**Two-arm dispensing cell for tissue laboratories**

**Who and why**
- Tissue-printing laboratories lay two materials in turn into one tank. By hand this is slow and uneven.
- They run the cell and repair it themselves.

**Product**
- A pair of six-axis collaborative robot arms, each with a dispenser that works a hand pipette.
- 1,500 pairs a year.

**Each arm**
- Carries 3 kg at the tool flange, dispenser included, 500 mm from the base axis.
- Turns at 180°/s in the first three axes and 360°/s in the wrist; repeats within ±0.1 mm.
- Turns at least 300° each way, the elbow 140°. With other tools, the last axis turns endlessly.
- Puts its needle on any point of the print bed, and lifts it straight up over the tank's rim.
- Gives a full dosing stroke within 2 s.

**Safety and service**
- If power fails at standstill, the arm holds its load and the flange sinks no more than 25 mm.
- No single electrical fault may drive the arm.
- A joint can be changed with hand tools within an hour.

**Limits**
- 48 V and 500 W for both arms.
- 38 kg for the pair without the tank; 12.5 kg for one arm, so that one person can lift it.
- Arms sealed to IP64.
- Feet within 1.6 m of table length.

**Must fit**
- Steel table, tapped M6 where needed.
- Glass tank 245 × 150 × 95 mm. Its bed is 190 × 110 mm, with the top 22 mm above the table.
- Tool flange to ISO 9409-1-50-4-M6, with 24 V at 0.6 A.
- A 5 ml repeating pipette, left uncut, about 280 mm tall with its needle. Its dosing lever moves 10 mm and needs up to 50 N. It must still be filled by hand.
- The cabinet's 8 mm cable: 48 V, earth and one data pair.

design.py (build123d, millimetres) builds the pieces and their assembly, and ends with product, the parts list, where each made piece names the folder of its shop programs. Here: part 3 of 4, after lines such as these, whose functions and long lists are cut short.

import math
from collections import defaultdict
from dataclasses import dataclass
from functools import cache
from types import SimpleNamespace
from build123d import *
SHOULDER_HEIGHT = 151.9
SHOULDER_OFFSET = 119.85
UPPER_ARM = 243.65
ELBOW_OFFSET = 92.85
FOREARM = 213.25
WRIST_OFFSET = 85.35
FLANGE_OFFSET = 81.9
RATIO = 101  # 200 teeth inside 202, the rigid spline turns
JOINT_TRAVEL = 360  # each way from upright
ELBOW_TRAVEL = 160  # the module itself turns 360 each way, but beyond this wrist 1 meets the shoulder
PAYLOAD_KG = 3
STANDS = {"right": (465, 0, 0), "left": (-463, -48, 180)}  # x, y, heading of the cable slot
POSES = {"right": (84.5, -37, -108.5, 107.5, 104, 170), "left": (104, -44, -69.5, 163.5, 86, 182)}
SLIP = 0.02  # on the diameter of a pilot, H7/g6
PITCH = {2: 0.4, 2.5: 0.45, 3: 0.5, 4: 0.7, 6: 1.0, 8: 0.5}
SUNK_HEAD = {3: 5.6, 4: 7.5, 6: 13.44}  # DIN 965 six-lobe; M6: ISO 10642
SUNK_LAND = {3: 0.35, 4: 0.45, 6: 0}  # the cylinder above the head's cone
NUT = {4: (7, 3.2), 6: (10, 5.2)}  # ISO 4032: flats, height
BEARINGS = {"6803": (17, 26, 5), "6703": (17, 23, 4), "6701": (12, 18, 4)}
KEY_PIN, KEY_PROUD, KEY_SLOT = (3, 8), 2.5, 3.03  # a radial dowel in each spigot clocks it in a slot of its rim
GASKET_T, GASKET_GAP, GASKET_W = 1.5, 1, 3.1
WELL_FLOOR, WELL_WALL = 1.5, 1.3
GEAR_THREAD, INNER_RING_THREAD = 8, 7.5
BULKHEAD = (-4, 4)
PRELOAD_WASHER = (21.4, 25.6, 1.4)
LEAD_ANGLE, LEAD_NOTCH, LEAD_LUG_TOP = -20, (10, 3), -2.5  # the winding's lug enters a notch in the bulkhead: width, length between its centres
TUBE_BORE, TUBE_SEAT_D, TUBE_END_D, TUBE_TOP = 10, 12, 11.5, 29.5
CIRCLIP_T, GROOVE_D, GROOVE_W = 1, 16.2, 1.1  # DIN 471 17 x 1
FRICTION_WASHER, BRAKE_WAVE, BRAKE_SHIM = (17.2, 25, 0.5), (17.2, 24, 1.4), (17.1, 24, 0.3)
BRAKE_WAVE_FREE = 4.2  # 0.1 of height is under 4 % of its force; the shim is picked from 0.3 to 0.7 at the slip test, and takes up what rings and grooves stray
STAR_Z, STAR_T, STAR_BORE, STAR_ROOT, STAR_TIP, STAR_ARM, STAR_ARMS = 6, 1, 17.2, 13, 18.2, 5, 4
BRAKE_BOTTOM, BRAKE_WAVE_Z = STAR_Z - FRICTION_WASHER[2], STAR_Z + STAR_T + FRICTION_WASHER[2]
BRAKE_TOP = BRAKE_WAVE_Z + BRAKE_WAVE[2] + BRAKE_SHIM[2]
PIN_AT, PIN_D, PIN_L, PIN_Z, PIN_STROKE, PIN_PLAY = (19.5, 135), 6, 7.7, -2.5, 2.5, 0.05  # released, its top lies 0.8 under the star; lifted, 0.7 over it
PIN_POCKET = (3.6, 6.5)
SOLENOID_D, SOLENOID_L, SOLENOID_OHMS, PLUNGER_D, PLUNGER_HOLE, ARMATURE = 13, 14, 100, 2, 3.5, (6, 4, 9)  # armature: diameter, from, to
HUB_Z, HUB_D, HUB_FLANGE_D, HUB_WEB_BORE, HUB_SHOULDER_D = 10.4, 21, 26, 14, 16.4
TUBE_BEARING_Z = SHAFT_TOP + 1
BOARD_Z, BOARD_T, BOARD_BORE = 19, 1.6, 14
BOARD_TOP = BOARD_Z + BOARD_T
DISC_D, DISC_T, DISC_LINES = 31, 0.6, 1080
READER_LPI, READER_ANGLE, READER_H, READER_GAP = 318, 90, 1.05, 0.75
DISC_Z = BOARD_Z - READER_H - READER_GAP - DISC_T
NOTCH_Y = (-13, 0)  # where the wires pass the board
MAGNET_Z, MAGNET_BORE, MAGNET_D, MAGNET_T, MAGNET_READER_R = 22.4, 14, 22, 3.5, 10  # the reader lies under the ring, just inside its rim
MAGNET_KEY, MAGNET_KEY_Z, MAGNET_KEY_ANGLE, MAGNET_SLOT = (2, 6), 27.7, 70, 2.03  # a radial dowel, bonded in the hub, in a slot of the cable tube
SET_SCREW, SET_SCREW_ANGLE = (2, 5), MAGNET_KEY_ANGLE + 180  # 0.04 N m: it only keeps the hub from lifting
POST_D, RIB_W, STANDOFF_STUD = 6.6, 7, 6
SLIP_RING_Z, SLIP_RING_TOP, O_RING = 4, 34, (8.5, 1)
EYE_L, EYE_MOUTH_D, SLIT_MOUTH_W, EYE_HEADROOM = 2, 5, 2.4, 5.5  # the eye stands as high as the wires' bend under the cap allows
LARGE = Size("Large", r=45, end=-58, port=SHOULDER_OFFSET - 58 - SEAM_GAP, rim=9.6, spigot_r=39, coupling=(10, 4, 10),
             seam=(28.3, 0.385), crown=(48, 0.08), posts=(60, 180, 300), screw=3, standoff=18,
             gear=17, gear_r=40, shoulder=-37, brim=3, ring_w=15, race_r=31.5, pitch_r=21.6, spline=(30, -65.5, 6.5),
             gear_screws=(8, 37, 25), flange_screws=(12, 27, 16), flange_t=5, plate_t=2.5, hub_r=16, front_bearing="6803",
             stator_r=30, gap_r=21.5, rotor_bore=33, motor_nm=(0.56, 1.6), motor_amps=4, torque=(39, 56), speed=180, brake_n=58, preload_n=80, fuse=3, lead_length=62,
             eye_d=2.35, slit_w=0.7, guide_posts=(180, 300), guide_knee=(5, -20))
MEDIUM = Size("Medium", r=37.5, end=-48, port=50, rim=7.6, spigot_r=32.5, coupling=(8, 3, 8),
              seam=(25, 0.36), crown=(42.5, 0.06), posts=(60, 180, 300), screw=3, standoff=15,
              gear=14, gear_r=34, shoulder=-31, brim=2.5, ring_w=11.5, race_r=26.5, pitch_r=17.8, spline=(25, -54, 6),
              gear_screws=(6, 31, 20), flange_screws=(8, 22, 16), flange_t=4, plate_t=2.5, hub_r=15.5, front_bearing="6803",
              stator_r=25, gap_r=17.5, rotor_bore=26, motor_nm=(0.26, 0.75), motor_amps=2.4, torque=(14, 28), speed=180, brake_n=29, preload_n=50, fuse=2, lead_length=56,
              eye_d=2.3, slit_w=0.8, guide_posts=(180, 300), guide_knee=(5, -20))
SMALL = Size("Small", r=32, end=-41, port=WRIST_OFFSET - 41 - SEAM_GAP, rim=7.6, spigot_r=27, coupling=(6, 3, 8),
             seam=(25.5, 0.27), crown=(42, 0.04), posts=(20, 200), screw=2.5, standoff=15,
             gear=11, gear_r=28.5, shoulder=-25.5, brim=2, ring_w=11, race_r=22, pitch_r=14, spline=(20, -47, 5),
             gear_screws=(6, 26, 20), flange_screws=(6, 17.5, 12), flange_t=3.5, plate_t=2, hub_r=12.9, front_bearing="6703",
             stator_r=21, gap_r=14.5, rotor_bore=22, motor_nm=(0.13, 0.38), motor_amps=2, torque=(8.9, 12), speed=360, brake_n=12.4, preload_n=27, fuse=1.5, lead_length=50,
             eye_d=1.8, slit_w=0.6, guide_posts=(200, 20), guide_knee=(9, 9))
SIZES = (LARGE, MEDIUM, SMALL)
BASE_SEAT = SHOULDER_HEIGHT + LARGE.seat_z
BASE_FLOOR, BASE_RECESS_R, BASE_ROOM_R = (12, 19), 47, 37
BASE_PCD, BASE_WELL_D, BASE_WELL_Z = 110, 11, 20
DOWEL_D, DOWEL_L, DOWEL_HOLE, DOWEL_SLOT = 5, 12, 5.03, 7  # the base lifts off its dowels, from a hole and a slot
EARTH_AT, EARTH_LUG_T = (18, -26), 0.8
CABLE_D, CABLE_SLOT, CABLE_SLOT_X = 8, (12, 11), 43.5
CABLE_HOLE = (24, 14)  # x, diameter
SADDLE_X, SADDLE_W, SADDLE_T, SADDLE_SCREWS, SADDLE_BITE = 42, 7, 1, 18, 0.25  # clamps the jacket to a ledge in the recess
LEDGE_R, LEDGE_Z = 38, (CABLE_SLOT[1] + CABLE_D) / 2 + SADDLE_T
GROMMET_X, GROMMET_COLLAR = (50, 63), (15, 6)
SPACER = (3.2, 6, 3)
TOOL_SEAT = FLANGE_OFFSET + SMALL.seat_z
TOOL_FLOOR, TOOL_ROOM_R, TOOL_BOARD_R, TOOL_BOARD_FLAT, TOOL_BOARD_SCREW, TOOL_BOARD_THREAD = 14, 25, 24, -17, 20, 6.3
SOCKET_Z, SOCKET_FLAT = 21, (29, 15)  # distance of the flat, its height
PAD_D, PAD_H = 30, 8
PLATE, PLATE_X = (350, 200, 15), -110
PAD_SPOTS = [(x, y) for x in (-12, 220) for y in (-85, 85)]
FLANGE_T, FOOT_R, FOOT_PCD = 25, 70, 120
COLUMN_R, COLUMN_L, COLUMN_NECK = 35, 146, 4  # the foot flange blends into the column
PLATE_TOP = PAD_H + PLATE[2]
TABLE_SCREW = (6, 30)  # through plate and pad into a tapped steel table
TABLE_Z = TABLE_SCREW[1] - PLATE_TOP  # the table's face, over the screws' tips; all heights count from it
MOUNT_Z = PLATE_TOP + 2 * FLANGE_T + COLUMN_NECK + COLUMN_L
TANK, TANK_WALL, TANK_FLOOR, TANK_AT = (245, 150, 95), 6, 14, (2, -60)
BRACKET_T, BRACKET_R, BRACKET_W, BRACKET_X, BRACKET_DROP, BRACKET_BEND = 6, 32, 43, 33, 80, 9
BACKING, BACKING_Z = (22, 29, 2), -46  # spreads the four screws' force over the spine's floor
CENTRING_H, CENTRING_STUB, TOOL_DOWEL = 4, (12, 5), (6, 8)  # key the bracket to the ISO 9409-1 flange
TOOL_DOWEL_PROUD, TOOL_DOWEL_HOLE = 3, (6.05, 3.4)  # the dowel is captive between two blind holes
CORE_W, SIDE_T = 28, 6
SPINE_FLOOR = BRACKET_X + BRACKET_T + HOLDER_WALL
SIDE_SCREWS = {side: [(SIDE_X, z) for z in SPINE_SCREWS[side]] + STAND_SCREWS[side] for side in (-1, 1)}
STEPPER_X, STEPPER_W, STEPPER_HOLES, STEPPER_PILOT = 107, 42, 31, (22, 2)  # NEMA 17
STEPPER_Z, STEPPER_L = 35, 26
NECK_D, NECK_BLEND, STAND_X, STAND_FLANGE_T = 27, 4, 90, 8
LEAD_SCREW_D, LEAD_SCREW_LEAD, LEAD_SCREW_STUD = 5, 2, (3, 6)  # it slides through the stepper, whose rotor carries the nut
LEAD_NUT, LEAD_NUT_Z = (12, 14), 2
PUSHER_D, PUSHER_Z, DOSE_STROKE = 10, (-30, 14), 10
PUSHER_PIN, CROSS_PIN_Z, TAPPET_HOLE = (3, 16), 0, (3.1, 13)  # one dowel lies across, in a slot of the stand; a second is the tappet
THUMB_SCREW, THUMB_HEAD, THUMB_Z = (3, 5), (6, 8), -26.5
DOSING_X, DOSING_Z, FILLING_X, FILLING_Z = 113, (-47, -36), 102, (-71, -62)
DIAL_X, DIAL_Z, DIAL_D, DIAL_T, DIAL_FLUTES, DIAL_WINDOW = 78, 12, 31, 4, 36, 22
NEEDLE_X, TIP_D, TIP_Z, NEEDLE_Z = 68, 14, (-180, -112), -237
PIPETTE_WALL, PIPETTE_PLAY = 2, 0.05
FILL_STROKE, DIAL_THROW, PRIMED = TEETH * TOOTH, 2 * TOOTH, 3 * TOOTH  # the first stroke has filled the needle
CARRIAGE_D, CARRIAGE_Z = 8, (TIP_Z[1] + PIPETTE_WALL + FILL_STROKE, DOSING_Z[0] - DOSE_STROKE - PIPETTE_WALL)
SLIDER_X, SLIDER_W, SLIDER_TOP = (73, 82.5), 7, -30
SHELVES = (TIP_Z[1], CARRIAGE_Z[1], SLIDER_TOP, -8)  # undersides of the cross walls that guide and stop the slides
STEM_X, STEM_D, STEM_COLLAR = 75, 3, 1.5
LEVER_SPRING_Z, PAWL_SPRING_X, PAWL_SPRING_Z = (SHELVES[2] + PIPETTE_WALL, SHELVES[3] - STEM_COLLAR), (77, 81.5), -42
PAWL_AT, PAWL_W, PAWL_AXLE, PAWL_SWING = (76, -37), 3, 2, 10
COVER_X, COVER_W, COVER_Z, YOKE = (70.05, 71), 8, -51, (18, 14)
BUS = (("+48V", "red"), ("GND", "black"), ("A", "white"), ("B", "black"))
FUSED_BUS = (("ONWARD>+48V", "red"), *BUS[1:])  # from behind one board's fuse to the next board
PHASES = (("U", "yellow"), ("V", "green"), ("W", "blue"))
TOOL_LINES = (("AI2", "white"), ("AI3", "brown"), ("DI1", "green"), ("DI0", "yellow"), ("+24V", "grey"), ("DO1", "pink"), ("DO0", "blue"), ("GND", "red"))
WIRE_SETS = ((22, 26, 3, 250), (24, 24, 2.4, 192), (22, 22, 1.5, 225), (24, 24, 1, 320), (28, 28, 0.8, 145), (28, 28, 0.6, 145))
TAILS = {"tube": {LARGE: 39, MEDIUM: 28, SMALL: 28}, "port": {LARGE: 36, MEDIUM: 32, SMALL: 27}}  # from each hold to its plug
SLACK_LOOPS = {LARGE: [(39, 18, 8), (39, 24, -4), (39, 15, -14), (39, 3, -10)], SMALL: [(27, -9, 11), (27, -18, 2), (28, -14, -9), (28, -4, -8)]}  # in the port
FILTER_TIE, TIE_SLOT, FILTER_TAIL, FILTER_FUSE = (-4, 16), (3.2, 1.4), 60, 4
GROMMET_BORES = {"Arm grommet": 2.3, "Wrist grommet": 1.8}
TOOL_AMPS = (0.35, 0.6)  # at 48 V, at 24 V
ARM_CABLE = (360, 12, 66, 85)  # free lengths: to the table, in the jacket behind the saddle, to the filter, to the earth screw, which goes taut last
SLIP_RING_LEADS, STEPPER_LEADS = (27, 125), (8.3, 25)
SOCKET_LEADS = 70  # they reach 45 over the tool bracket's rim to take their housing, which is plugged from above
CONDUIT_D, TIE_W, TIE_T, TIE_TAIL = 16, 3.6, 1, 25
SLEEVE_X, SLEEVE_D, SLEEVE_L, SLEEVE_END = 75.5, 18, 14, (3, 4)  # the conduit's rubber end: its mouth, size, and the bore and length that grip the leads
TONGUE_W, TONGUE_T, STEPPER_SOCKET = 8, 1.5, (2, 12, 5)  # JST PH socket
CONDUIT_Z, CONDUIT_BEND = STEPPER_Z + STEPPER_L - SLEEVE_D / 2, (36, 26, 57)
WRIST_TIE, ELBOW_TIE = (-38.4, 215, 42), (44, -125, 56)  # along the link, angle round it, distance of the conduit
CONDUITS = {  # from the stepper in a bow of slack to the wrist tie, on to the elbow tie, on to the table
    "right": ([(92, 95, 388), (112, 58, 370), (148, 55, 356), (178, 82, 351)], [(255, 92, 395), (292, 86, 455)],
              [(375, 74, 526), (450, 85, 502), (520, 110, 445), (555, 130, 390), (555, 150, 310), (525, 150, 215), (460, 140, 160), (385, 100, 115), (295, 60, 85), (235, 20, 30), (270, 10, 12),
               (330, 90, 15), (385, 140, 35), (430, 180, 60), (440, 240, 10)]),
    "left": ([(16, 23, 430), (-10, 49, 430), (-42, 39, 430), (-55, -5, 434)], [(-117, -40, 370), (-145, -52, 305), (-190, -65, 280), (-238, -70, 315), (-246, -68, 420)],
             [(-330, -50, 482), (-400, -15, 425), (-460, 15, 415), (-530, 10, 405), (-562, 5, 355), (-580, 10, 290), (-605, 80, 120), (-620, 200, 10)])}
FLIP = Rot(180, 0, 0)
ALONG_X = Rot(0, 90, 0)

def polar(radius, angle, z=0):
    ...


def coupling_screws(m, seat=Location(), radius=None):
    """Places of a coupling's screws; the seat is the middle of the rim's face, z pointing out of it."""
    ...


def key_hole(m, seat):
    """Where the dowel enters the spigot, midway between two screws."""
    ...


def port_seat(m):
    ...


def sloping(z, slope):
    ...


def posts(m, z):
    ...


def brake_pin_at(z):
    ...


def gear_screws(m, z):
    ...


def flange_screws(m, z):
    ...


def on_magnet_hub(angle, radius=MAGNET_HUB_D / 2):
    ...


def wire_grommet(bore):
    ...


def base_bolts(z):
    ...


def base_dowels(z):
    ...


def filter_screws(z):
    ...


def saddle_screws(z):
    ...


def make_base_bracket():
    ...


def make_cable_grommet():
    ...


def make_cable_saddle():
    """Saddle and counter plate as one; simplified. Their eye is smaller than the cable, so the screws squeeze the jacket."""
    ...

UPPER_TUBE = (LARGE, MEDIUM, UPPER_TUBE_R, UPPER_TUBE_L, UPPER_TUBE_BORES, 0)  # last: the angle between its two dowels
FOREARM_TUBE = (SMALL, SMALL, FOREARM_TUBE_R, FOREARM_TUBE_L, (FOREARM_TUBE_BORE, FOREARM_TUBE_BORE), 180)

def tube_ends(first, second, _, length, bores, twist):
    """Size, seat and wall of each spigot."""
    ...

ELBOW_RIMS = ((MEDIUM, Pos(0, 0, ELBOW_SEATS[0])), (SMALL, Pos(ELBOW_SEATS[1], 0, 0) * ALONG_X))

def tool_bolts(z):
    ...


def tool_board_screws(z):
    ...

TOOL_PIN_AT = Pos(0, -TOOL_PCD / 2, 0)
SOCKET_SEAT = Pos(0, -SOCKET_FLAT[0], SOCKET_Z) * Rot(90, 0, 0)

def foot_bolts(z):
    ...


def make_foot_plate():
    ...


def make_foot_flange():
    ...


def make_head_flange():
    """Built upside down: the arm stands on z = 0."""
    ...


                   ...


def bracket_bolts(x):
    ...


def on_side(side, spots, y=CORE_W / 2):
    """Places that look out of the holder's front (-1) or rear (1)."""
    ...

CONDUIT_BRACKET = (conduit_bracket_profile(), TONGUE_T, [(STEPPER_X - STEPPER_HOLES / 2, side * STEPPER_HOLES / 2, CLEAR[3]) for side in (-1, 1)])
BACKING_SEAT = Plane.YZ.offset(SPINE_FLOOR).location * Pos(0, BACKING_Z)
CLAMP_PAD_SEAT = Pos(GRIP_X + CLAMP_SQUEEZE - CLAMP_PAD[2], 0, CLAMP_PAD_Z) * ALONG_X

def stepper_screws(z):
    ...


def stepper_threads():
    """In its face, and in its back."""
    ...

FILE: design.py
def make_elbow_tie():
    with BuildPart() as part:
        with BuildSketch():
            for grown, mode in ((TIE_T, Mode.ADD), (0, Mode.SUBTRACT)):
                large, small, apart = SMALL.ring_r + grown, CONDUIT_D / 2 + 0.5 + grown, ELBOW_TIE[2]
                c, s, _ = polar(1, math.degrees(math.acos((large - small) / apart)))
                with BuildLine():
                    near = ThreePointArc((large * c, large * s), (-large, 0), (large * c, -large * s))
                    far = ThreePointArc((apart + small * c, -small * s), (apart + small, 0), (apart + small * c, small * s))
                    Line(near @ 1, far @ 0)
                    Line(far @ 1, near @ 0)
                make_face(mode=mode)
            with Locations((-SMALL.ring_r - 2.5, 0)):
                Rectangle(4, 5)
                Rectangle(TIE_TAIL, TIE_T, align=(Align.MAX, Align.CENTER))
        extrude(amount=TIE_W / 2, both=True)
    return part.part


# ================================================================ layout
PIECES, PLACES, BODIES = {}, defaultdict(list), defaultdict(list)
JOINS, JOINTS, COUPLES, FOLLOWERS, DRIVES, STOPS, SPRINGS, BENDS, TOOLS, GROUPS, STEPS, HARNESSES, CABLES = ([] for _ in range(13))
GREY, BLUE, BRIGHT, WHITE = "#5c5a59 paint", "#6f9fc8 plastic", "aluminium", "#e4e3da plastic"
ALU, SHAFT_STEEL = "aluminium 6061-T6", "alloy steel 42CrMo4"


def made(name, material, finish, **more):
    PIECES[name] = {"folder": name.lower().replace(" ", "_"), "material": material, "finish": finish, **more}


def bought(name, title, material, finish, grams, **more):
    PIECES[name] = {"bought": title, "material": material, "finish": finish, "grams": grams, **more}


def point(frame, *at):
    return [round(v, 3) for v in (frame * Pos(*at)).position]


def way(frame, *along):
    return [round(v, 6) for v in (frame * Pos(*along)).position - frame.position]


def threads(places, d, depth, male=False):
    return [{"male": male, "d": d, "pitch": PITCH[d], "from": point(place, 0, 0, 0), "to": point(place, 0, 0, -depth)} for place in places]


def put_all(piece, body, places):
    names = [f"{piece}-{len(PLACES[piece]) + k + 1}" for k in range(len(places))]
    PLACES[piece] += places
    BODIES[body] += names
    return names


def put(piece, body, place):
    return put_all(piece, body, [place])[0]


def copies(piece, shape):
    return [place * shape for place in PLACES[piece]]


def step(frame, travel, *names):
    """Pieces that come along the frame's z: from above, or with a negative travel from below."""
    return {"put": list(names), "from": way(frame, 0, 0, math.copysign(1, travel)), "travel": abs(travel)}


def group(name, first, *steps):
    GROUPS.append({"group": name, "steps": [{"put": [first]}, *steps]})
    return "@" + name


def gear_title(m):
    return f"strain wave reducer, {'high-torque ' * (m is MEDIUM)}hollow hat unit {m.gear} with crossed roller bearing, {RATIO} to 1, {m.torque[0]} N m average, {m.torque[1]} N m peak"


def motor_title(m):
    return f"frameless torque motor {2 * m.stator_r} x {m.stack[1] - m.stack[0]:g}, bore {m.rotor_bore}, {m.motor_nm[0]} N m lasting, {m.motor_nm[1]} N m peak, 48 V"

def list_pieces():
    gear_grams = {LARGE: (67, 205, 212, 62, 56), MEDIUM: (44, 117, 116, 41, 34), SMALL: (27, 80, 86, 22, 18)}
    motor_grams = {LARGE: (128, 118, 78), MEDIUM: (69, 66, 38), SMALL: (34, 36, 15)}
    for m in SIZES:
        made(f"{m.name} housing", "aluminium A356", GREY)
        made(f"{m.name} cap", "PP", BLUE)
        made(f"{m.name} gasket", "foam", "black rubber")  # closed-cell EPDM
        for name in ("flat ring", "tube ring"):
            made(f"{m.name} {name}", "rubber NBR", "black rubber")
        made(f"{m.name} slide ring", "PTFE", "black plastic", flexible=True)
        made(f"{m.name} output flange", "aluminium 7075-T6", BRIGHT)
        made(f"{m.name} cable tube", ALU, BRIGHT)
        made(f"{m.name} motor shaft", SHAFT_STEEL, "bright steel")
        made(f"{m.name} bearing plate", ALU, BRIGHT)
        made(f"{m.name} drive board", "FR4", "green")
        made(f"{m.name} wire guide", "PA6", "black plastic")
        for name, grams in zip(("flexspline", "roller bearing outer ring", "roller bearing inner ring", "rigid spline", "wave generator"), gear_grams[m]):
            bought(f"{m.name} {name}", gear_title(m), "bearing steel", "bright steel", grams)
        PIECES[f"{m.name} roller bearing inner ring"]["threads"] = threads(flange_screws(m, m.spline[1] + m.spline[2]), m.screw, INNER_RING_THREAD)
        for name, material, finish, grams in zip(("stator", "winding", "rotor"), ("laminated silicon steel", "copper, potted", "steel ring with neodymium magnets"), ("steel", "copper", "nickel"), motor_grams[m]):
            bought(f"{m.name} {name}", motor_title(m), material, finish, grams)
        bought(f"{m.name} wave spring", f"wave spring 17.2 x 24, three turns crest to crest, free height {BRAKE_WAVE_FREE}, {m.brake_n} N at {BRAKE_WAVE[2]}", "spring steel", "bright steel", 1.1, flexible=True)
        bought(f"{m.name} preload washer", f"wave spring washer for a 26 bearing, 25.6 x 21.4, free height 3, {m.preload_n} N at {PRELOAD_WASHER[2]}", "spring steel", "bright steel", 0.4, flexible=True)
        bought(f"{m.name} standoff", f"male-female hexagon standoff M{m.screw} x {m.standoff} + {STANDOFF_STUD}, brass", "brass", "brass", round(0.07 * m.screw * m.standoff, 1),
               threads=threads([Location()], m.screw, STANDOFF_STUD, True) + threads([Pos(0, 0, m.standoff)], m.screw, STANDOFF_STUD))
    for name in ("Base bracket", "Upper tube", "Forearm tube", "Tool bracket", "Encoder hub", "Magnet hub", "Foot plate", "Foot flange", "Head flange", "Column"):
        made(name, ALU, BRIGHT)
    PIECES["Foot plate"]["threads"] = threads(foot_bolts(PLATE[2]), 6, PLATE[2])
    made("Elbow piece", "aluminium A356", GREY)
    made("Brake star", "stainless spring steel 301", "bright steel")  # fitted degreased: the brake runs dry
    made("Friction washer", "phosphor bronze", "bronze")
    made("Brake pin", SHAFT_STEEL, "bright steel")
    made("Brake spring", "spring steel", "bright steel")
    made("Cable grommet", "rubber NBR", "black rubber")
    made("Filter board", "FR4", "green")
    made("Tool board", "FR4", "green")
    made("Dispenser bracket", "aluminium 5052-H32", BRIGHT)
    for name in ("Spine", "Motor stand"):
        made(name, "ABS", WHITE)
    for name in ("Front plate", "Rear plate"):
        made(name, "acetal (POM)", WHITE)
    made("Centring disc", ALU, BRIGHT)
    made("Backing plate", "stainless steel 304", "bright steel")
    made("Clamp pad", "silicone", "black rubber")  # 40 Shore A
    made("Conduit bracket", "steel DC01", "black paint")
    made("Pusher", "stainless steel 303", "bright steel")
    for size in BEARINGS:
        for name in ("inner", "outer"):
            bought(f"Bearing {size} {name} ring", f"ball bearing {size} ZZ, " + " x ".join(map(str, BEARINGS[size])), "bearing steel", "bright steel", {"6803": 4, "6703": 2.2, "6701": 1.5}[size])
    for d, length in ((2.5, 12), (2.5, 20), (3, 12), (3, 16), (3, 20), (3, 25), (4, 25), (6, 40)):
        PIECES[f"Cap screw M{d}x{length}"] = {"bought": f"ISO4762 M{d}x{length}"}
    for length in (55, 65):
        bought(f"Cap screw M6x{length}", f"socket head cap screw M6 x {length}, threaded to the head, 8.8", "steel", "zinc steel", round(3 + 0.18 * length), threads=threads([Location()], 6, length, True))
    for d, length in ((2.5, 6), (3, 6), (3, 10)):
        PIECES[f"Button screw M{d}x{length}"] = {"bought": f"ISO7380 M{d}x{length}"}
    for _, d, length in (LARGE.coupling, SMALL.coupling):
        head = (SUNK_HEAD[d] - d) / 2 + SUNK_LAND[d]
        bought(f"Coupling screw M{d}", f"six-lobe countersunk screw DIN 965 M{d} x {length}, 10.9, threadlocker", "steel", "zinc steel", round(0.007 * d * d * length, 1), threads=threads([Pos(0, 0, -head)], d, length - head, True))
    PIECES.update({"Tool screw": {"bought": "ISO10642 M6x12"}, "Side screw": {"bought": "TAPPING 2.9x13"}, "Nut M4": {"bought": "ISO4032 M4"}, "Nut M6": {"bought": "ISO4032 M6"},
                   "Set screw": {"bought": "ISO4026 M{}x{}".format(*SET_SCREW)}, "Earth screw": {"bought": "ISO7380 M4x6"}, "Dowel": {"bought": f"ISO2338 {DOWEL_D}x{DOWEL_L}"},
                   "Coupling dowel": {"bought": "ISO2338 {}x{}".format(*KEY_PIN)}, "Tool dowel": {"bought": "ISO2338 {}x{}".format(*TOOL_DOWEL)}, "Magnet dowel": {"bought": "ISO2338 {}x{}".format(*MAGNET_KEY)},
                   "Pusher pin": {"bought": "ISO2338 {}x{}".format(*PUSHER_PIN)}, "Table screw": {"bought": "ISO4762 M{}x{}".format(*TABLE_SCREW)}})
    bought("Shaft seal", "sealing ring G 17 x 23 x 3", "rubber NBR", "black rubber", 1.3)
    bought("Tube seal", "sealing ring G 12 x 16 x 3", "rubber NBR", "black rubber", 0.7)
    bought("Brake shim", "shim ring DIN 988 17 x 24 x 0.3", "spring steel", "bright steel", 0.5)
    bought("Circlip", "shaft circlip DIN 471 17 x 1, groove 16.2 x 1.1", "spring steel", "blackened spring steel", 0.8, flexible=True)
    bought("Encoder disc", f"reflective encoder disc {DISC_D} x {HUB_D} x {DISC_T}, {DISC_LINES} lines and index, {READER_LPI} lines an inch", "stainless steel", "chrome", 1.9)
    bought("Encoder magnet ring", f"ring magnet {MAGNET_D} x {MAGNET_BORE} x {MAGNET_T}, N35H, 1.2 T, magnetised across", "sintered neodymium iron", "nickel", 5.9)
    for name, grams in (("Brake solenoid", 11), ("Solenoid plunger", 1.7)):
        bought(name, f"tubular push solenoid {SOLENOID_D} x {SOLENOID_L} for board mounting, {SOLENOID_OHMS} ohm, 2 N over its stroke of 2.5 with a 48 V pulse, held at 0.8 W", "steel", "zinc steel", grams)
    for name, material, grams in (("Slip ring stator", "plastic", 4), ("Slip ring rotor", "plastic", 2), ("Slip ring grip", "rubber NBR", 0.03)):
        bought(name, "capsule slip ring, 4 ways, 2 A, 60 V", material, "black plastic", grams)
    bought("Tube bush", "flanged plain bush 8 x 10 x 6, flange 15 x 1, polymer", "acetal (POM)", "white plastic", 0.4)
    for name, bore in GROMMET_BORES.items():
        bought(name, f"slit grommet for a 4 mm hole in 1.6 mm, bore {bore}", "silicone", "black rubber", 0.1)
    bought("Cable saddle", "strain relief saddle with counter plate, for 8 mm cable, two holes 18 apart", "steel", "zinc steel", 3)
    bought("Board spacer", "spacer 3.2 x 6 x 3, aluminium", "aluminium", BRIGHT, 0.1)
    bought("Tool socket", "circular connector M8, 8 pins, panel, front mount, with dust cap, 30 V, 1.5 A", "brass", "nickel", 6, threads=threads([Location()], 8, 6, True))
    bought("Table pad", "spacer 6.6 x 30 x 8", "steel", "blackened steel", 42)
    bought("Wrist tie", "two cable ties 3.6 x 250 and 3.6 x 100, crossed", "nylon", "#b9b8b2 plastic", 1.3, flexible=True)
    bought("Elbow tie", "cable tie 3.6 x 300", "nylon", "#b9b8b2 plastic", 1.2, flexible=True)
    bought("Sleeve tie", "cable tie 3.6 x 100", "nylon", "black plastic", 0.4, flexible=True)
    bought("Conduit sleeve", "end sleeve for 16 mm corrugated conduit", "TPE", "black rubber", 2)
    bought("Tank", "glass tank 245 x 150 x 95", "glass", "clear", 2200, prop=True)
    bought("Print bed", "ceramic tile 190 x 110 x 8", "ceramic", "white plastic", 380, prop=True)
    for name, material, finish, grams in (("Pipette", "plastic", "#b4b6b4 plastic", 85), ("Dosing lever", "plastic", "#14141f plastic", 7), ("Filling lever", "plastic", "#1c2250 plastic", 5),
                                          ("Volume dial", "plastic", "#1c2250 plastic", 4), ("Pawl", "steel", "bright steel", 0.9), ("Rack cover", "stainless steel", "bright steel", 3.4),
                                          ("Lever spring", "spring steel", "bright steel", 0.3), ("Pawl spring", "spring steel", "bright steel", 0.02), ("Dial detent", "spring steel", "bright steel", 0.2)):
        bought(name, "repeating hand pipette, 1 to 5 fiftieths of its tip a stroke", material, finish, grams)
    PIECES["Dial detent"]["flexible"] = True
    for name, grams in (("Pipette tip", 2.5), ("Tip piston", 1.8)):
        bought(name, "positive displacement pipette tip 5 ml, with piston", "PP", "#c9cbc8 plastic", grams)
    bought("Thumb screw", "knurled thumb screw M{} x {}, head {} x {}".format(*THUMB_SCREW, *THUMB_HEAD), "steel", "blackened steel", 2, threads=threads([Location()], *THUMB_SCREW, True))
    bought("Red needle", "dispensing needle 2.5 x 60", "PP", "#c8452c plastic", 0.3)
    bought("Blue needle", "dispensing needle 2.5 x 60, blue", "PP", "#24467a plastic", 0.3)
    for name, material, finish, grams in (("Stepper", "steel", "black paint", 170), ("Lead screw", "stainless steel", "bright steel", 8), ("Lead nut", "brass", "brass", 11)):
        bought(name, f"non-captive lead screw stepper motor NEMA 17 x {STEPPER_L}, Tr5 x 2 P1 with M3 end, 0.8 A, with JST PH socket", material, finish, grams)
    PIECES["Lead screw"]["threads"] = threads([Pos(0, 0, PUSHER_Z[1])], *LEAD_SCREW_STUD, True)
    PIECES["Stepper"]["threads"] = threads(stepper_threads(), 3, 5)


def key_pin(m, seat, spigot, body):
    """The step that presses a coupling's dowel into its spigot."""
    place = key_hole(m, seat)
    pin = put("Coupling dowel", body, place * Pos(0, 0, KEY_PROUD - KEY_PIN[1]))
    JOINS.append([pin, spigot, "press"])
    return step(place, 10, pin)


def bearing(size, place, inner_body, outer_body):
    return put(f"Bearing {size} inner ring", inner_body, place), put(f"Bearing {size} outer ring", outer_body, place)


def module(m, name, frame, out, case, driven, limits, carried=False, grip="Arm grommet"):
    """One joint: its housing at frame on body case, its output at out on body driven. A carried module stands on its own output."""
    spin, brake, push, slip = (f"{name} {body}" for body in ("rotor", "brake", "brake plunger", "brake star"))
    axis, origin = way(frame, 0, 0, 1), point(frame, 0, 0, 0)
    shell, core, coil, plate, hat, outer, lid = (put(f"{m.name} {piece}", case, frame) for piece in ("housing", "stator", "winding", "bearing plate", "flexspline", "roller bearing outer ring", "cap"))
    shaft, magnets, cam = (put(f"{m.name} {piece}", spin, frame) for piece in ("motor shaft", "rotor", "wave generator"))
    inner, spline, flange = (put(f"{m.name} {piece}", driven, out) for piece in ("roller bearing inner ring", "rigid spline", "output flange"))
    tube, carrier = put(f"{m.name} cable tube", driven, frame), put("Magnet hub", driven, frame)  # glued in at any angle: the reading is mapped against the motor's disc as the joint is run in

    def at(z):
        return frame * Pos(0, 0, z)

    rear, front = bearing("6803", at(BULKHEAD[0]), spin, case), bearing(m.front_bearing, at(m.front_bearing_z), spin, case)
    pilot = bearing("6701", at(TUBE_BEARING_Z), driven, spin)
    shaft_seal, tube_seal = put("Shaft seal", case, at(m.seal_z)), put("Tube seal", spin, at(m.cam_z))
    bush = put("Tube bush", driven, at(m.flange_z))
    hub, disc, magnet = put("Encoder hub", spin, frame), put("Encoder disc", spin, at(DISC_Z)), put("Encoder magnet ring", driven, at(MAGNET_Z))
    star, wave = put("Brake star", slip, at(STAR_Z)), put(f"{m.name} wave spring", spin, at(BRAKE_WAVE_Z))
    under, over = put_all("Friction washer", spin, [at(BRAKE_BOTTOM), at(STAR_Z + STAR_T)])
    brake_stack = [put("Circlip", spin, at(BRAKE_BOTTOM - CIRCLIP_T)), under, star, over,
                   wave, put("Brake shim", spin, at(BRAKE_TOP - BRAKE_SHIM[2])), put("Circlip", spin, at(BRAKE_TOP))]
    grub, key_place = frame * on_magnet_hub(SET_SCREW_ANGLE, (TUBE_SEAT_D - SLIP) / 2 + SET_SCREW[1]), frame * on_magnet_hub(MAGNET_KEY_ANGLE)
    key = put("Magnet dowel", driven, key_place * Pos(0, 0, -MAGNET_KEY[1]))
    pin_place, coil_place = frame * brake_pin_at(PIN_Z), frame * brake_pin_at(BOARD_TOP)
    pin, spring = put("Brake pin", brake, pin_place), put("Brake spring", case, pin_place)
    solenoid, plunger = put("Brake solenoid", case, coil_place), put("Solenoid plunger", push, coil_place)
    board = put(f"{m.name} drive board", case, at(BOARD_Z))
    grommet = put(grip, case, frame * Pos(*m.grommet_at, BOARD_Z))
    standoffs = put_all(f"{m.name} standoff", case, [frame * place for place in posts(m, BOARD_TOP)])
    guide = [put(f"{m.name} wire guide", case, frame)] if limits else []  # the endless joint has the slip ring there
    seal = put(f"{m.name} gasket", case, frame * sloping(m.seam[0] - (GASKET_T - GASKET_GAP) / 2, m.seam[1]).location)

    JOINS.extend([[core, shell, "glue"], [magnets, shaft, "glue"], [cam, shaft, "press"], [rear[0], shaft, "press"], [front[0], shaft, "press"], [shaft_seal, plate, "press"],
                  [tube_seal, cam, "press"], [tube, flange, "glue"], [hub, shaft, "glue"], [disc, hub, "glue"], [pilot[1], hub, "glue"],
                  [front[1], plate, "glue"], [bush, tube, "press"], [solenoid, board, "solder"], [grommet, board, "snap"], [magnet, carrier, "glue"], [key, carrier, "glue"],
                  *([piece, standoffs[m.posts.index(angle)], "press"] for piece in guide for angle in m.guide_posts)])
    JOINTS.append({"name": name, "type": "hinge", "on": driven if carried else case, "moves": case if carried else driven, "at": origin, "axis": axis, **({"range": limits} if limits else {})})
    JOINTS.append({"name": spin, "type": "hinge", "on": case, "moves": spin, "at": origin, "axis": axis})
    JOINTS.append({"name": slip, "type": "hinge", "on": spin, "moves": slip, "at": point(frame, 0, 0, STAR_Z), "axis": axis, "holds_by": [over, star]})
    JOINTS.extend({"name": body, "type": "slide", "on": case, "moves": body, "at": point(place, 0, 0, 0), "axis": axis, "range": [0, PIN_STROKE]} for body, place in ((brake, pin_place), (push, coil_place)))
    FOLLOWERS.append({"joint": push, "between": [plunger, pin], "toward": -1})
    STOPS.extend([{"joint": brake, "at": 0, "between": [pin, shell]}, {"joint": push, "at": PIN_STROKE, "between": [plunger, solenoid]}])
    SPRINGS.append({"copy": spring, "from": [case, point(pin_place, 0, 0, 0)], "to": [brake, point(pin_place, 0, 0, PIN_POCKET[1])]})
    COUPLES.append({"follows": spin, "drive": name, "ratio": -RATIO if carried else RATIO, "between": [cam, spline], "unit": True})
    DRIVES.append({"joint": name, "by": [core, magnets], "rated": m.torque[0], "peak": m.torque[1], "speed": m.speed, "brake": True})

    unit = group(name, shell,
                 step(frame, -70, core, coil),
                 step(frame, -70, put(f"{m.name} preload washer", case, at(BULKHEAD[0] + BEARINGS["6803"][2]))),
                 step(frame, -90, group(f"{name} shaft", shaft, step(frame, 60, magnets), step(frame, 30, *rear), step(frame, -40, *front))),
                 step(frame, -50, plate),
                 step(frame, -40, shaft_seal),
                 step(frame, -30, cam),
                 step(frame, -15, tube_seal),
                 step(frame, -40, hat, outer, inner, spline),
                 step(frame, -40, *put_all(f"Cap screw M{m.screw}x{m.gear_screws[2]}", case, [frame * place for place in gear_screws(m, m.ring_z)])),
                 step(frame, -110, group(f"{name} output", flange, step(frame, 20, tube), step(frame, -10, bush), key_pin(m, out * Pos(0, 0, m.seat_z), flange, driven))),
                 step(frame, -25, *put_all(f"Cap screw M{m.screw}x{m.flange_screws[2]}", driven, [out * place for place in flange_screws(m, m.flange_z)])),
                 *[step(frame, 50, piece) for piece in brake_stack],
                 step(frame, 50, group(f"{name} encoder", hub, step(frame, 10, disc), step(frame, 10, *pilot))),
                 step(frame, 60, group(f"{name} brake pin", pin, step(frame, -15, spring))),
                 step(frame, 60, group(f"{name} board", board, step(frame, 30, solenoid, plunger), {"put": [grommet], "path": [way(frame, 0, -6, 0), way(frame, 0, 0, 15)]})),
                 step(frame, 40, *standoffs),
                 step(frame, 30, group(f"{name} magnet", carrier, step(frame, -10, magnet), step(key_place, 10, key))),
                 step(grub, 7, put("Set screw", driven, grub)), *(step(frame, 30, piece) for piece in guide))
    closing = [step(frame, 50, seal), step(frame, 50, lid), step(frame, 20, *put_all(f"Button screw M{m.screw}x6", case, [frame * place for place in posts(m, m.well_z + WELL_FLOOR)]))]
    return SimpleNamespace(m=m, name=name, frame=frame, unit=unit, closing=closing, board=board, coil=coil, tube=tube, shell=shell, guide=guide, grommet=grommet)


def coupling(m, seat, body, turning=True):
    """Screws a coupling together; gives the steps that cover it later."""
    for place in coupling_screws(m, seat):
        STEPS.append(step(place, 15, put(f"Coupling screw M{m.coupling[1]}", body, place)))
    rings = ("slide ring", "flat ring") if turning else ("tube ring",)
    return [{"put": [put(f"{m.name} {piece}", body, seat * Pos(0, 0, -m.rim))], "in_place": "opened"} for piece in rings]


def frames(side):
    """Where the links of one arm stand."""
    (x, y, heading), q = STANDS[side], POSES[side]
    f = SimpleNamespace(floor=Pos(x, y, TABLE_Z) * Rot(0, 0, heading))
    f.base = f.floor * Pos(0, 0, MOUNT_Z)
    f.j1 = f.base * Pos(0, 0, SHOULDER_HEIGHT) * Rot(0, 0, q[0])
    f.j2 = f.j1 * Pos(SHOULDER_OFFSET, 0, 0) * ALONG_X * Rot(0, 0, 180 + q[1])
    f.j3 = f.j2 * Pos(UPPER_ARM, 0, 0) * Rot(0, 0, 180)
    f.bend = f.j3 * Pos(0, 0, -ELBOW_OFFSET) * Rot(0, 0, 180 + q[2])
    f.j4 = f.bend * Pos(FOREARM, 0, 0) * Rot(0, 180, 0)
    f.j5 = f.j4 * Pos(0, 0, -WRIST_OFFSET) * Rot(0, 0, q[3]) * Rot(0, -90, 0)
    f.j6 = f.j5 * Pos(0, 0, -WRIST_OFFSET) * Rot(0, 0, q[4]) * Rot(0, -90, 0)
    f.tool = f.j6 * Pos(0, 0, -FLANGE_OFFSET) * Rot(0, 0, q[5])
    return f


def pedestal(side, f):
    def fixed(piece, places):
        return put_all(piece, "table", [f.floor * place for place in places])

    foot, column, head = fixed("Foot flange", [Pos(0, 0, PLATE_TOP)]) + fixed("Column", [Pos(0, 0, PLATE_TOP + FLANGE_T + COLUMN_NECK)]) + fixed("Head flange", [Pos(0, 0, MOUNT_Z) * FLIP])
    dowels, nuts = fixed("Dowel", base_dowels(MOUNT_Z - DOWEL_L / 2)), fixed("Nut M6", foot_bolts(PLATE_TOP + FLANGE_T))
    JOINS.extend([[column, foot, "weld"], [column, head, "weld"], *([dowel, head, "press"] for dowel in dowels)])
    bolts = fixed("Cap screw M6x65", foot_bolts(PAD_H + 65)[:1]) + fixed("Cap screw M6x55", foot_bolts(PAD_H + 53)[1:])
    STEPS.extend([step(f.floor, 20, *fixed("Table pad", [Pos(x, y, 0) for x, y in PAD_SPOTS])),
                  step(f.floor, 30, *fixed("Foot plate", [Pos(0, 0, PAD_H)])),
                  step(f.floor, 30, *fixed("Table screw", [Pos(x, y, PLATE_TOP) for x, y in PAD_SPOTS])),
                  step(f.floor, 30, group(f"{side} pedestal", foot, step(f.floor, 20, column), step(f.floor, 20, head))),
                  *({"put": [name], "path": [way(f.floor, 0, 0, lift), way(f.floor, *place.position)]} for names, lift in ((nuts, 5), (bolts, 50)) for name, place in zip(names, foot_bolts(0))),
                  step(f.floor, 20, *dowels)])


def pipette(side, t, body):
    """The bought pipette with its tip and needle. A hand draws the filling lever up and sets the dial; each stroke of the dosing lever moves rack and piston on."""
    press, fill, catch, turn, shift = (f"{side} {name}" for name in ("dosing lever", "filling lever", "pawl", "volume dial", "rack cover"))
    down, bore, axle, travel = way(t, 0, 0, -1), t * Pos(NEEDLE_X, 0, 0), t * Pos(PAWL_AT[0], 0, PAWL_AT[1]), [-PRIMED, FILL_STROKE - PRIMED]
    case, lever, dial, cover = (put(piece, on, t) for piece, on in (("Pipette", body), ("Dosing lever", press), ("Volume dial", turn), ("Rack cover", shift)))
    rack, piston = (put(piece, fill, place * Pos(0, 0, -PRIMED)) for piece, place in (("Filling lever", t), ("Tip piston", bore)))
    pawl, tip, detent = put("Pawl", catch, axle), put("Pipette tip", body, bore), put("Dial detent", body, t * Pos(DIAL_X, 0, SHELVES[3] + PIPETTE_WALL))
    needle = put("Red needle" if side == "left" else "Blue needle", body, bore * Pos(0, 0, NEEDLE_Z))
    springs = put("Lever spring", body, t * Pos(STEM_X, 0, LEVER_SPRING_Z[0])), put("Pawl spring", press, t * Pos(PAWL_SPRING_X[0], 0, PAWL_SPRING_Z) * ALONG_X)
    JOINS.extend([[tip, case, "snap"], [piston, rack, "snap"], [needle, tip, "press"]])  # the needle sits on a Luer taper
    JOINTS.extend([{"name": press, "type": "slide", "on": body, "moves": press, "at": point(t, STEM_X, 0, SLIDER_TOP), "axis": down, "range": [0, DOSE_STROKE]},
                   {"name": turn, "type": "hinge", "on": body, "moves": turn, "at": point(t, DIAL_X, 0, DIAL_Z), "axis": way(t, 1, 0, 0), "holds_by": [detent, dial]},
                   {"name": shift, "type": "slide", "on": body, "moves": shift, "at": point(t, COVER_X[0], 0, SHELVES[3]), "axis": down, "range": [-DIAL_THROW, DIAL_THROW]},
                   {"name": catch, "type": "hinge", "on": press, "moves": catch, "at": point(axle, 0, 0, 0), "axis": way(t, 0, 1, 0), "range": [0, PAWL_SWING]},
                   {"name": fill, "type": "slide", "on": body, "moves": fill, "at": point(bore, 0, 0, CARRIAGE_Z[1]), "axis": down, "range": travel, "holds_by": [piston, tip]}])
    FOLLOWERS.extend([{"joint": shift, "between": [cover, dial], "pushed": True}, {"joint": catch, "between": [pawl, cover], "toward": 1}, {"joint": fill, "between": [rack, pawl], "pushed": True}])
    STOPS.extend({"joint": joint, "at": at, "between": [copy, case]} for joint, copy, ends in ((press, lever, (0, DOSE_STROKE)), (fill, rack, travel)) for at in ends)
    BENDS.append([detent, dial])
    SPRINGS.extend([{"copy": springs[0], "from": [body, point(t, STEM_X, 0, LEVER_SPRING_Z[0])], "to": [press, point(t, STEM_X, 0, LEVER_SPRING_Z[1])]},
                    {"copy": springs[1], "from": [press, point(t, PAWL_SPRING_X[1], 0, PAWL_SPRING_Z)], "to": [catch, point(t, PAWL_SPRING_X[0], 0, PAWL_SPRING_Z)]}])
    GROUPS.append({"group": f"{side} pipette", "steps": [{"put": [case, lever, rack, dial, detent, cover, pawl, *springs]}, step(t, -110, tip, piston), step(t, -10, needle)]})
    return SimpleNamespace(group=f"@{side} pipette", case=case, joint=press, lever=lever)


def dispenser(side, t, body, flange):
    """The pipette in its holder; the stepper's screw drives a pusher, whose tappet is set to touch the dosing lever."""
    slide, spin, down, axis = f"{side} dose", f"{side} lead nut", way(t, 0, 0, -1), t * Pos(STEPPER_X, 0, 0)
    bracket, disc, spine, stand = (put(piece, body, t) for piece in ("Dispenser bracket", "Centring disc", "Spine", "Motor stand"))
    plates = [put(piece, body, t * Pos(0, y, 0) * Rot(90, 0, 0)) for piece, y in (("Front plate", -CORE_W / 2), ("Rear plate", CORE_W / 2 + SIDE_T))]
    stepper, lead_nut = (put(piece, on, axis * Pos(0, 0, STEPPER_Z)) for piece, on in (("Stepper", body), ("Lead nut", spin)))
    screw, pusher = put("Lead screw", slide, axis), put("Pusher", slide, axis)
    cross_pin, tappet = put_all("Pusher pin", slide, [axis * Pos(-PUSHER_PIN[1] / 2, 0, CROSS_PIN_Z) * ALONG_X, axis * Pos(0, 0, DOSING_Z[1])])
    thumb_screw = put("Thumb screw", slide, axis * Pos(PUSHER_PIN[0] / 2 + THUMB_SCREW[1], 0, THUMB_Z) * ALONG_X)
    pad, pin = put("Clamp pad", body, t * CLAMP_PAD_SEAT), put("Tool dowel", body, t * TOOL_PIN_AT * Pos(0, 0, -TOOL_DOWEL_PROUD))
    screws = [put_all("Side screw", body, [t * place for place in on_side(face, spots, CORE_W / 2 + SIDE_T)]) for face, spots in SIDE_SCREWS.items()]
    sideways, outward, unit = t * Rot(90, 0, 0), t * ALONG_X, pipette(side, t, body)
    JOINS.extend([[cross_pin, pusher, "press"], [disc, bracket, "press"], [pin, flange, "press"], [unit.case, spine, "snap"]])
    JOINTS.append({"name": slide, "type": "slide", "on": body, "moves": slide, "at": point(axis, 0, 0, CROSS_PIN_Z), "axis": down, "range": [0, DOSE_STROKE]})
    JOINTS.append({"name": spin, "type": "hinge", "on": body, "moves": spin, "at": point(axis, 0, 0, STEPPER_Z + LEAD_NUT_Z), "axis": down})
    FOLLOWERS.insert(0, {"joint": unit.joint, "between": [unit.lever, tappet], "toward": -1})
    STOPS.extend({"joint": slide, "at": at, "between": [cross_pin, stand]} for at in (0, DOSE_STROKE))
    COUPLES.append({"follows": spin, "drive": slide, "ratio": -360 / LEAD_SCREW_LEAD, "between": [lead_nut, screw], "unit": True})
    DRIVES.append({"joint": slide, "by": [stepper, lead_nut], "rated": 60, "peak": 100, "speed": 10})
    STEPS.extend([step(t, -10, pin), step(t, -20, group(f"{side} dispenser bracket", bracket, step(t, 10, disc))),
                  step(t, -100, *put_all("Tool screw", body, [t * place for place in tool_bolts(-BRACKET_T)])),
                  step(outward, 20, spine), step(outward, 20, put("Backing plate", body, t * BACKING_SEAT)),
                  step(outward, 45, *put_all("Cap screw M4x25", body, [t * place for place in bracket_bolts(SPINE_FLOOR + BACKING[2])])),
                  step(outward, -25, *put_all("Nut M4", body, [t * place for place in bracket_bolts(BRACKET_X - NUT[4][1])])),
                  step(outward, 15, pad), step(outward, 40, unit.group),
                  step(outward, 40, group(f"{side} stepper", stand, step(t, -45, pusher), step(outward, -30, cross_pin), step(t, 40, stepper, lead_nut, screw),
                                          *({"put": [put("Cap screw M3x12", body, t * place)], "path": [way(t, 0, 0, -14), way(t, 0, 2 * place.position.Y, 0)]} for place in stepper_screws(STEPPER_Z - STAND_FLANGE_T)),
                                          step(t, -15, tappet), step(outward, 10, thumb_screw))),
                  step(sideways, 15, plates[0]), step(sideways, 15, *screws[0]), step(sideways, -15, plates[1]), step(sideways, -15, *screws[1])])
    return stepper


def plug(joint, socket):
    """Tube and motor housings go on once their wires are threaded. The port's plug passes the board's notch, so a joint comes off with its own wires."""
    return {"board": joint.board, "ref": {"tube": "J1", "port": "J2", "motor": "J3"}[socket], "fitted_in_place": socket != "port", "keyed": "polarised; " + ("the outlet has five ways" if joint.m.heavy else "both bus sockets are wired alike")}


def on_axis(joint):
    """A set's end at the tube socket: the plug, its tail, the hold in the wire guide, and the way down the cable tube."""
    m, (x, y) = joint.m, joint.m.sockets["tube"]
    hold = {"by": joint.guide[0], "at": point(joint.frame, 0, 0, m.eye_top - EYE_L / 2), "along": way(joint.frame, 0, 0, 1)}
    return plug(joint, "tube"), TAILS["tube"][m], [point(joint.frame, x / 2, y / 2, m.wire_z + 1.5)], hold, [point(joint.frame, 0, 0, z) for z in (0, m.flange_z)]


def in_notch(joint, slack=False):
    """A set's end at the port socket: the plug, its tail, the hold in the board's grommet, and the way out of the port, straight or with a loop of slack."""
    m, socket = joint.m, joint.m.sockets["port"]
    hold = {"by": joint.grommet, "at": point(joint.frame, *m.grommet_at, BOARD_Z + BOARD_T / 2), "along": way(joint.frame, 0, 0, 1)}
    loop = SLACK_LOOPS[m] if slack else [(m.r - 5, m.grommet_at[1], 7)]
    arch = point(joint.frame, *((a + b) / 2 for a, b in zip(socket, m.grommet_at)), m.wire_z)
    return plug(joint, "port"), TAILS["port"][m], [arch], hold, [point(joint.frame, *at) for at in loop]


def wire_set(name, after, start, end, via, lines, sizes, amps, holds=None, laid_up=False):
    """Wires from plug to plug. The bus sets are fine-stranded. Across a joint they lie loose, so its twist has no lay to tighten; only the RS-485 pair is given two turns before it is plugged."""
    kind, run = "PTFE flex" if lines in (BUS, FUSED_BUS) else "PTFE", ["a", *via, "b"]
    HARNESSES.append({"name": name, "after": after, "ends": {"a": start, "b": end}, "holds": holds or {}, "runs": [{"via": run, "cover": "twisted"} if laid_up else run],
                      "wires": [[net, f"a.{pin}", f"b.{pin}", f"AWG{size} {kind} {colour}", load] for pin, ((net, colour), size, load) in enumerate(zip(lines, sizes, amps), 1)]})


def leads(copy, frame, at, out, row):
    return {"on": copy, "by": "lead", "at": point(frame, *at), "out": way(frame, *out), "row": way(frame, *row), "pitch": 1.3}


def motor_leads(joint):
    m, (x, y), gap = joint.m, joint.m.sockets["motor"], (joint.m.r - 7.5, NOTCH_Y[0] + 3.5)
    points = [point(joint.frame, *at) for at in (polar(m.stator_r + 3, LEAD_ANGLE, BULKHEAD[1]), (*gap, BOARD_TOP), ((gap[0] + x) / 2, (gap[1] + y) / 2, m.wire_z))]
    lug = leads(joint.coil, joint.frame * Rot(0, 0, LEAD_ANGLE), (m.stator_r - 2.8, 0, LEAD_LUG_TOP), (0.6, 0, 1), (0, 1, 0))
    wire_set(f"{joint.name} motor", f"@{joint.name} board", lug, plug(joint, "motor"), [m.lead_length, *points], PHASES, [22 if m is LARGE else 24] * 3, [m.motor_amps] * 3)

def wiring(side, f, j, bracket, filter_board, grommet, saddle, slip_ring, tool_board, socket):
    """Four wires run from board to board; each set is held on both sides of its joint, and twists between. Inside the arm"""
    def bus(name, after, start, end, via, lines, supply, pair, amps, holds=None, laid_up=True):
        wire_set(name, after, start, end, via, lines, [supply, supply, pair, pair], [amps, amps, 0.06, 0.06], holds, laid_up)

    height, hole, cores = CABLE_SLOT[1] / 2, CABLE_HOLE[0], list(enumerate((("SUPPLY", "red"), *BUS[1:]), 1))
    HARNESSES.append({"name": f"{side} arm cable", "after": grommet,
                      "ends": {"cabinet": {"by": "open", "at": point(f.floor, 315, 0, 6), "out": way(f.floor, -2, 0, 1)},
                               "strip": {"by": "strip", "at": point(f.base, SADDLE_X - ARM_CABLE[1], 0, height), "along": way(f.base, -1, 0, 0)},
                               "filter": {"board": filter_board, "ref": "J1", "fitted_in_place": True},
                               "earth": {"on": bracket, "by": "ring M4", "at": point(f.base, *EARTH_AT, BASE_FLOOR[0]), "out": way(f.base, -1, 0, 0), "row": way(f.base, 0, 0, -1)}},
                      "holds": {"saddle": {"by": saddle, "at": point(f.base, SADDLE_X, 0, height), "along": way(f.base, -1, 0, 0), "after": saddle}},
                      "runs": [["cabinet", ARM_CABLE[0], *(point(f.floor, x, 0, z) for x, z in ((280, 30), (195, 115), (118, 200))), "saddle",
                                ARM_CABLE[1], "strip", ARM_CABLE[2], point(f.base, hole, 0, 18), point(f.base, hole - 5, 0, 48), "filter"],
                               ["strip", ARM_CABLE[3], *(point(f.base, x, y, height) for x, y in ((10, 4), (-14, -8), (-8, -24))), "earth"]],
                      "cables": [{"kind": "5x0.75 grey screened robot cable, with a twisted pair", "d": CABLE_D, "from": "cabinet", "to": "strip",  # the screen is earthed at the cabinet
                                  "cores": [[net, str(pin), str(pin), colour, WIRE_SETS[0][2] if pin < 3 else 0.06] for pin, (net, colour) in cores] + [["PE", "5", "5", "green-yellow"]]}],
                      "wires": [[net, f"strip.{pin}", f"filter.{pin}", f"0.75 mm2 {colour}", WIRE_SETS[0][2] if pin < 3 else 0.06] for pin, (net, colour) in cores]
                      + [["PE", "strip.5", "earth.1", "0.75 mm2 green-yellow"]]})
    (x, y), top = FILTER_TIE, BASE_FLOOR[1] + SPACER[2] + BOARD_T
    on_filter = ({"board": filter_board, "ref": "J2", "after": grommet}, FILTER_TAIL, [point(f.base, *at) for at in ((-22, 7, 45), (-25, 14, 35))],
                 {"tie": filter_board, "at": point(f.base, x, y, top + 1.6), "along": way(f.base, 1, 0, 0), "after": grommet},
                 [point(f.base, *polar(radius, angle, z)) for radius, angle, z in ((28, 45, 34), (29, 20, 48), (26, -35, 54), (20, -90, 52), (9, -140, 52), (0, 0, 60))])
    starts = [on_filter, in_notch(j[0], slack=True), in_notch(j[1])] + [on_axis(joint) for joint in j[2:5]]
    ends = [on_axis(joint) for joint in j[:2]] + [in_notch(joint) for joint in j[2:4]] + [in_notch(joint, slack=True) for joint in j[4:]]
    between = [[], [], [point(f.j2, UPPER_ARM / 2, 15, 0)], [point(f.bend, 15, 0, 12), point(f.bend, FOREARM / 2, 12, 0)], [], []]
    for joint, (start, first, out, near, down), middle, (end, last, back, far, up), (*sizes, length) in zip(j, starts, between, ends, WIRE_SETS):
        bus(f"{joint.name} bus", joint.unit, start, end, [first, *out, "near", length, *down, *middle, *up[::-1], "far", last, *back],
            BUS if joint is j[0] else FUSED_BUS, *sizes, {"near": near, "far": far}, laid_up=joint is j[2])
        motor_leads(joint)
    x, y = SMALL.sockets["tube"]
    bus(f"{side} slip ring in", slip_ring[0], plug(j[5], "tube"), leads(slip_ring[0], f.j6, (0, 0, SLIP_RING_TOP), (0, 0, 1), (1, 0, 0)),
        [SLIP_RING_LEADS[0], point(f.j6, x / 2, y / 2, SMALL.wire_z)], FUSED_BUS, 26, 26, TOOL_AMPS[0])
    bus(f"{side} slip ring out", slip_ring[0], leads(slip_ring[1], f.j6, (0, 0, SLIP_RING_Z), (0, 0, -1), (1, 0, 0)), {"board": tool_board, "ref": "J1"},
        [SLIP_RING_LEADS[1], point(f.j6, 0, 0, SMALL.flange_z), *(point(f.tool, x, y, SOCKET_Z + 4.5) for x, y in ((-6, -3), (-12, -12), (-19, -7), (-19, 4), (-11, 8), (-4, 4)))], BUS, 26, 26, TOOL_AMPS[0])
    wire_set(f"{side} tool socket", socket, {"board": tool_board, "ref": "J2", "fitted_in_place": True}, leads(socket, f.tool * SOCKET_SEAT, (0, 0, -6), (0, 0, -1), (1, 0, 0)) | {"pitch": 0.85},
             [SOCKET_LEADS, *(point(f.tool, *at) for at in ((6, -6, 29), (10, 4, 27), (17, 6, 26), (20, -3, 24), (15, -12, 23), (6, -15, 22)))], TOOL_LINES, [28] * 8, [0.01] * 4 + [TOOL_AMPS[1]] * 4)


def conduit(side, f, stepper, wrist, tube_ring):
    """A sleeve, tied to a bracket on the stepper, grips the conduit and the leads; two screws and the plug free the dispenser from both.
    The leads run on for 2.5 m to a driver outside the cell. Their conduit lies loose in the eyes of the wrist and elbow ties, so the wrist draws on its hanging loops.
    Its corrugations are left off"""
    hand, fore = f"{side} tool link", f"{side} forearm"
    first, loop, tail = ([(x, y, TABLE_Z + z) for x, y, z in stretch] for stretch in CONDUITS[side])
    mouth, end = f.tool * Pos(SLEEVE_X, 0, CONDUIT_Z) * Rot(0, -90, 0), SLEEVE_END[1]
    back, along = f.tool * Pos(0, 0, STEPPER_Z + STEPPER_L), way(mouth, 0, 0, 1)
    tongue, sleeve = put("Conduit bracket", hand, back), put("Conduit sleeve", hand, mouth)
    ties = put_all("Sleeve tie", hand, [mouth * Pos(0, 0, z) for z in (end - 1, SLEEVE_L - end)])
    JOINS.extend([tie, piece, "tie"] for tie in ties for piece in (sleeve, tongue))
    STEPS.extend([step(back, 10, tongue), step(back, 10, *put_all("Button screw M3x6", hand, [back * Pos(x, y, TONGUE_T) for x, y, _ in CONDUIT_BRACKET[2]])),
                  step(mouth, 10, sleeve), {"put": ties, "in_place": "tied"}])
    HARNESSES.append({"name": f"{side} stepper leads", "runs": [["motor", STEPPER_LEADS[0], "sleeve", STEPPER_LEADS[1], "driver"]],
                      "holds": {"sleeve": {"by": sleeve, "at": point(mouth, 0, 0, end / 2), "along": along}},
                      "ends": {"motor": {"on": stepper, "by": "JST PH 4", "at": point(f.tool, STEPPER_X - STEPPER_W / 2 - STEPPER_SOCKET[0], 0, CONDUIT_Z), "out": along, "row": way(mouth, 0, 1, 0)},
                               "driver": {"by": "open", "body": hand, "at": point(mouth, 0, 8, SLEEVE_L + 10), "out": way(f.tool, 2, -2, 1)}},
                      "wires": [[net, f"motor.{pin}", f"driver.{pin}", f"AWG24 flex {colour}", 0.8] for pin, (net, colour) in enumerate((("A+", "black"), ("A-", "green"), ("B+", "red"), ("B-", "blue")), 1)]})
    wrist_tie, elbow_tie = f.j4 * Pos(0, 0, WRIST_TIE[0]) * Rot(0, 0, WRIST_TIE[1]), f.bend * ALONG_X * Pos(0, 0, ELBOW_TIE[0]) * Rot(0, 0, ELBOW_TIE[1])
    for piece, place, on in (("Wrist tie", wrist_tie, wrist), ("Elbow tie", elbow_tie, tube_ring)):
        tie = put(piece, fore, place)
        JOINS.append([tie, on, "tie"])
        STEPS.append({"put": [tie], "in_place": "tied"})
    stretches = ((hand, [point(mouth, 0, 0, z) for z in (end, SLEEVE_L, SLEEVE_L + end)] + [point(f.tool, *CONDUIT_BEND)]), (f"{side} wrist 2 link", first),
                 (fore, [point(wrist_tie, WRIST_TIE[2], 0, 0), *loop, point(elbow_tie, ELBOW_TIE[2], 0, 0)]), (f"{side} upper arm", tail[:1]), (f"{side} shoulder link", tail[1:5]), ("table", tail[5:]))
    bodies, points = zip(*((body, Vector(at)) for body, stretch in stretches for at in stretch))
    headings = [(after - before).normalized() for before, after in zip(points[:1] + points[:-1], points[1:] + points[-1:])]
    CABLES.append({"d": CONDUIT_D, "finish": "black plastic", "through": [[body, list(at), list(heading)] for body, at, heading in zip(bodies, points, headings)]})


def arm(side):
    f, q = frames(side), POSES[side]
    shoulder, upper, fore, wrist_1, wrist_2, hand = (f"{side} {link}" for link in ("shoulder link", "upper arm", "forearm", "wrist 1 link", "wrist 2 link", "tool link"))
    limits = [[-travel - angle, travel - angle] for angle, travel in zip(q, (JOINT_TRAVEL, JOINT_TRAVEL, ELBOW_TRAVEL, JOINT_TRAVEL, JOINT_TRAVEL))]
    beside = Pos(WRIST_OFFSET, 0, 0) * ALONG_X
    pedestal(side, f)
    j = [module(LARGE, f"{side} base", f.j1, f.base * Pos(0, 0, SHOULDER_HEIGHT), shoulder, "table", limits[0], carried=True),
         module(LARGE, f"{side} shoulder", f.j2, f.j1 * Pos(SHOULDER_OFFSET, 0, 0) * ALONG_X, upper, shoulder, limits[1], carried=True),
         module(MEDIUM, f"{side} elbow", f.j3, f.bend * Pos(0, 0, ELBOW_OFFSET), upper, fore, limits[2]),
         module(SMALL, f"{side} wrist 1", f.j4, f.j5 * beside, fore, wrist_1, limits[3]),
         module(SMALL, f"{side} wrist 2", f.j5, f.j6 * beside, wrist_1, wrist_2, limits[4], grip="Wrist grommet"),
         module(SMALL, f"{side} wrist 3", f.j6, f.tool * Pos(0, 0, FLANGE_OFFSET), wrist_2, hand, None, grip="Wrist grommet")]

    def board_steps(piece, body, frame, screws, floor):
        board = put(piece, body, frame * Pos(0, 0, floor + SPACER[2]))
        return board, [step(frame, 90, *put_all("Board spacer", body, [frame * place for place in screws(floor)])), step(frame, 90, board),
                       step(frame, 90, *put_all("Button screw M3x10", body, [frame * place for place in screws(floor + SPACER[2] + BOARD_T)]))]

    filter_board, filter_steps = board_steps("Filter board", "table", f.base, filter_screws, BASE_FLOOR[1])
    tool_board, tool_steps = board_steps("Tool board", hand, f.tool, tool_board_screws, TOOL_FLOOR)
    grommet = put("Cable grommet", "table", f.base * Pos(GROMMET_X[0], 0, CABLE_SLOT[1] / 2) * ALONG_X)
    bracket, saddle, socket = put("Base bracket", "table", f.base), put("Cable saddle", "table", f.base), put("Tool socket", hand, f.tool * SOCKET_SEAT)
    slip_ring = put("Slip ring stator", wrist_2, f.j6 * Rot(0, 0, SMALL.posts[1])), put("Slip ring rotor", hand, f.j6), put("Slip ring grip", hand, f.j6)
    JOINS.append([slip_ring[2], j[5].tube, "press"])
    base = group(f"{side} base bracket", bracket, *filter_steps, step(f.base, -20, put("Earth screw", "table", f.base * Pos(*EARTH_AT, BASE_FLOOR[0] - EARTH_LUG_T) * FLIP)),
                 step(f.base, -20, grommet), step(f.base, -20, saddle), step(f.base, -20, *put_all("Button screw M3x6", "table", [f.base * place for place in saddle_screws(LEDGE_Z - SADDLE_T)])))
    flange = put("Tool bracket", hand, f.tool)
    tool = group(f"{side} tool bracket", flange, *tool_steps, step(f.tool * SOCKET_SEAT, 15, socket))
    bolts = [f.base * place for place in base_bolts(BASE_WELL_Z)]
    earth_bolt = bolts.pop(1)
    STEPS.extend([step(f.base, 20, base),
                  step(f.base, 80, *put_all("Cap screw M6x40", "table", bolts), put("Cap screw M6x55", "table", earth_bolt)),
                  step(f.base, -20, put("Nut M6", "table", earth_bolt * Pos(0, 0, -BASE_WELL_Z - FLANGE_T - NUT[6][1])))])

    def tube(piece, body, frame, sizes):
        copy = put(piece, body, frame)
        return group(f"{side} {piece.lower()}", copy, *(key_pin(m, frame * seat, copy, body) for m, seat, _ in tube_ends(*sizes)))

    upper_seat, fore_seat = f.j2 * port_seat(LARGE), f.bend * ELBOW_RIMS[1][1]
    rings = []
    for part, m, seat, travel, body, turning in (
            (j[0].unit, LARGE, f.base * Pos(0, 0, BASE_SEAT), 25, "table", True),
            (j[1].unit, LARGE, f.j1 * port_seat(LARGE), 25, shoulder, True),
            (tube("Upper tube", upper, upper_seat, UPPER_TUBE), LARGE, upper_seat, 25, upper, False),
            (j[2].unit, MEDIUM, f.j3 * port_seat(MEDIUM), -25, upper, False),
            (put("Elbow piece", fore, f.bend), MEDIUM, f.bend * ELBOW_RIMS[0][1], -25, fore, True),
            (tube("Forearm tube", fore, fore_seat, FOREARM_TUBE), SMALL, fore_seat, 25, fore, False),
            (j[3].unit, SMALL, f.j4 * port_seat(SMALL), -25, fore, False),
            (j[4].unit, SMALL, f.j5 * port_seat(SMALL), -25, wrist_1, True),
            (j[5].unit, SMALL, f.j6 * port_seat(SMALL), -25, wrist_2, True),
            (tool, SMALL, f.tool * Pos(0, 0, TOOL_SEAT), -25, hand, True)):
        if part is tool:
            STEPS.append(step(f.j6, 45, *slip_ring))
        STEPS.append(step(seat, travel, part))
        rings += coupling(m, seat, body, turning)
    STEPS.extend(rings + [closing for joint in j for closing in joint.closing])
    wiring(side, f, j, bracket, filter_board, grommet, saddle, slip_ring, tool_board, socket)
    conduit(side, f, dispenser(side, f.tool, hand, flange), j[3].shell, f"Small tube ring-{len(PLACES['Small tube ring']) - 1}")
    TOOLS.append({"on": flange, "at": point(f.tool, 0, 0, 0), "payload_kg": PAYLOAD_KG})


if __name__ == "__main__":
    list_pieces()
    STEPS.extend([{"put": [put("Tank", "table", Pos(*TANK_AT, TABLE_Z))]}, step(Location(), TANK[2], put("Print bed", "table", Pos(*TANK_AT, TABLE_Z + TANK_FLOOR)))])
    JOINS.append(["Print bed-1", "Tank-1", "rests"])
    for side in STANDS:
        arm(side)

    assembly = Compound(children=[
        *copies("Foot plate", make_foot_plate()),  # Foot plate
        *copies("Foot flange", make_foot_flange()),  # Foot flange
        *copies("Column", make_column()),  # Column
        *copies("Head flange", make_head_flange()),  # Head flange
        *copies("Base bracket", make_base_bracket()),  # Base bracket
        *copies("Cable grommet", make_cable_grommet()),  # Cable grommet
        *copies("Cable saddle", make_cable_saddle()),  # Cable saddle
        *copies("Arm grommet", wire_grommet(GROMMET_BORES["Arm grommet"])),  # Arm grommet
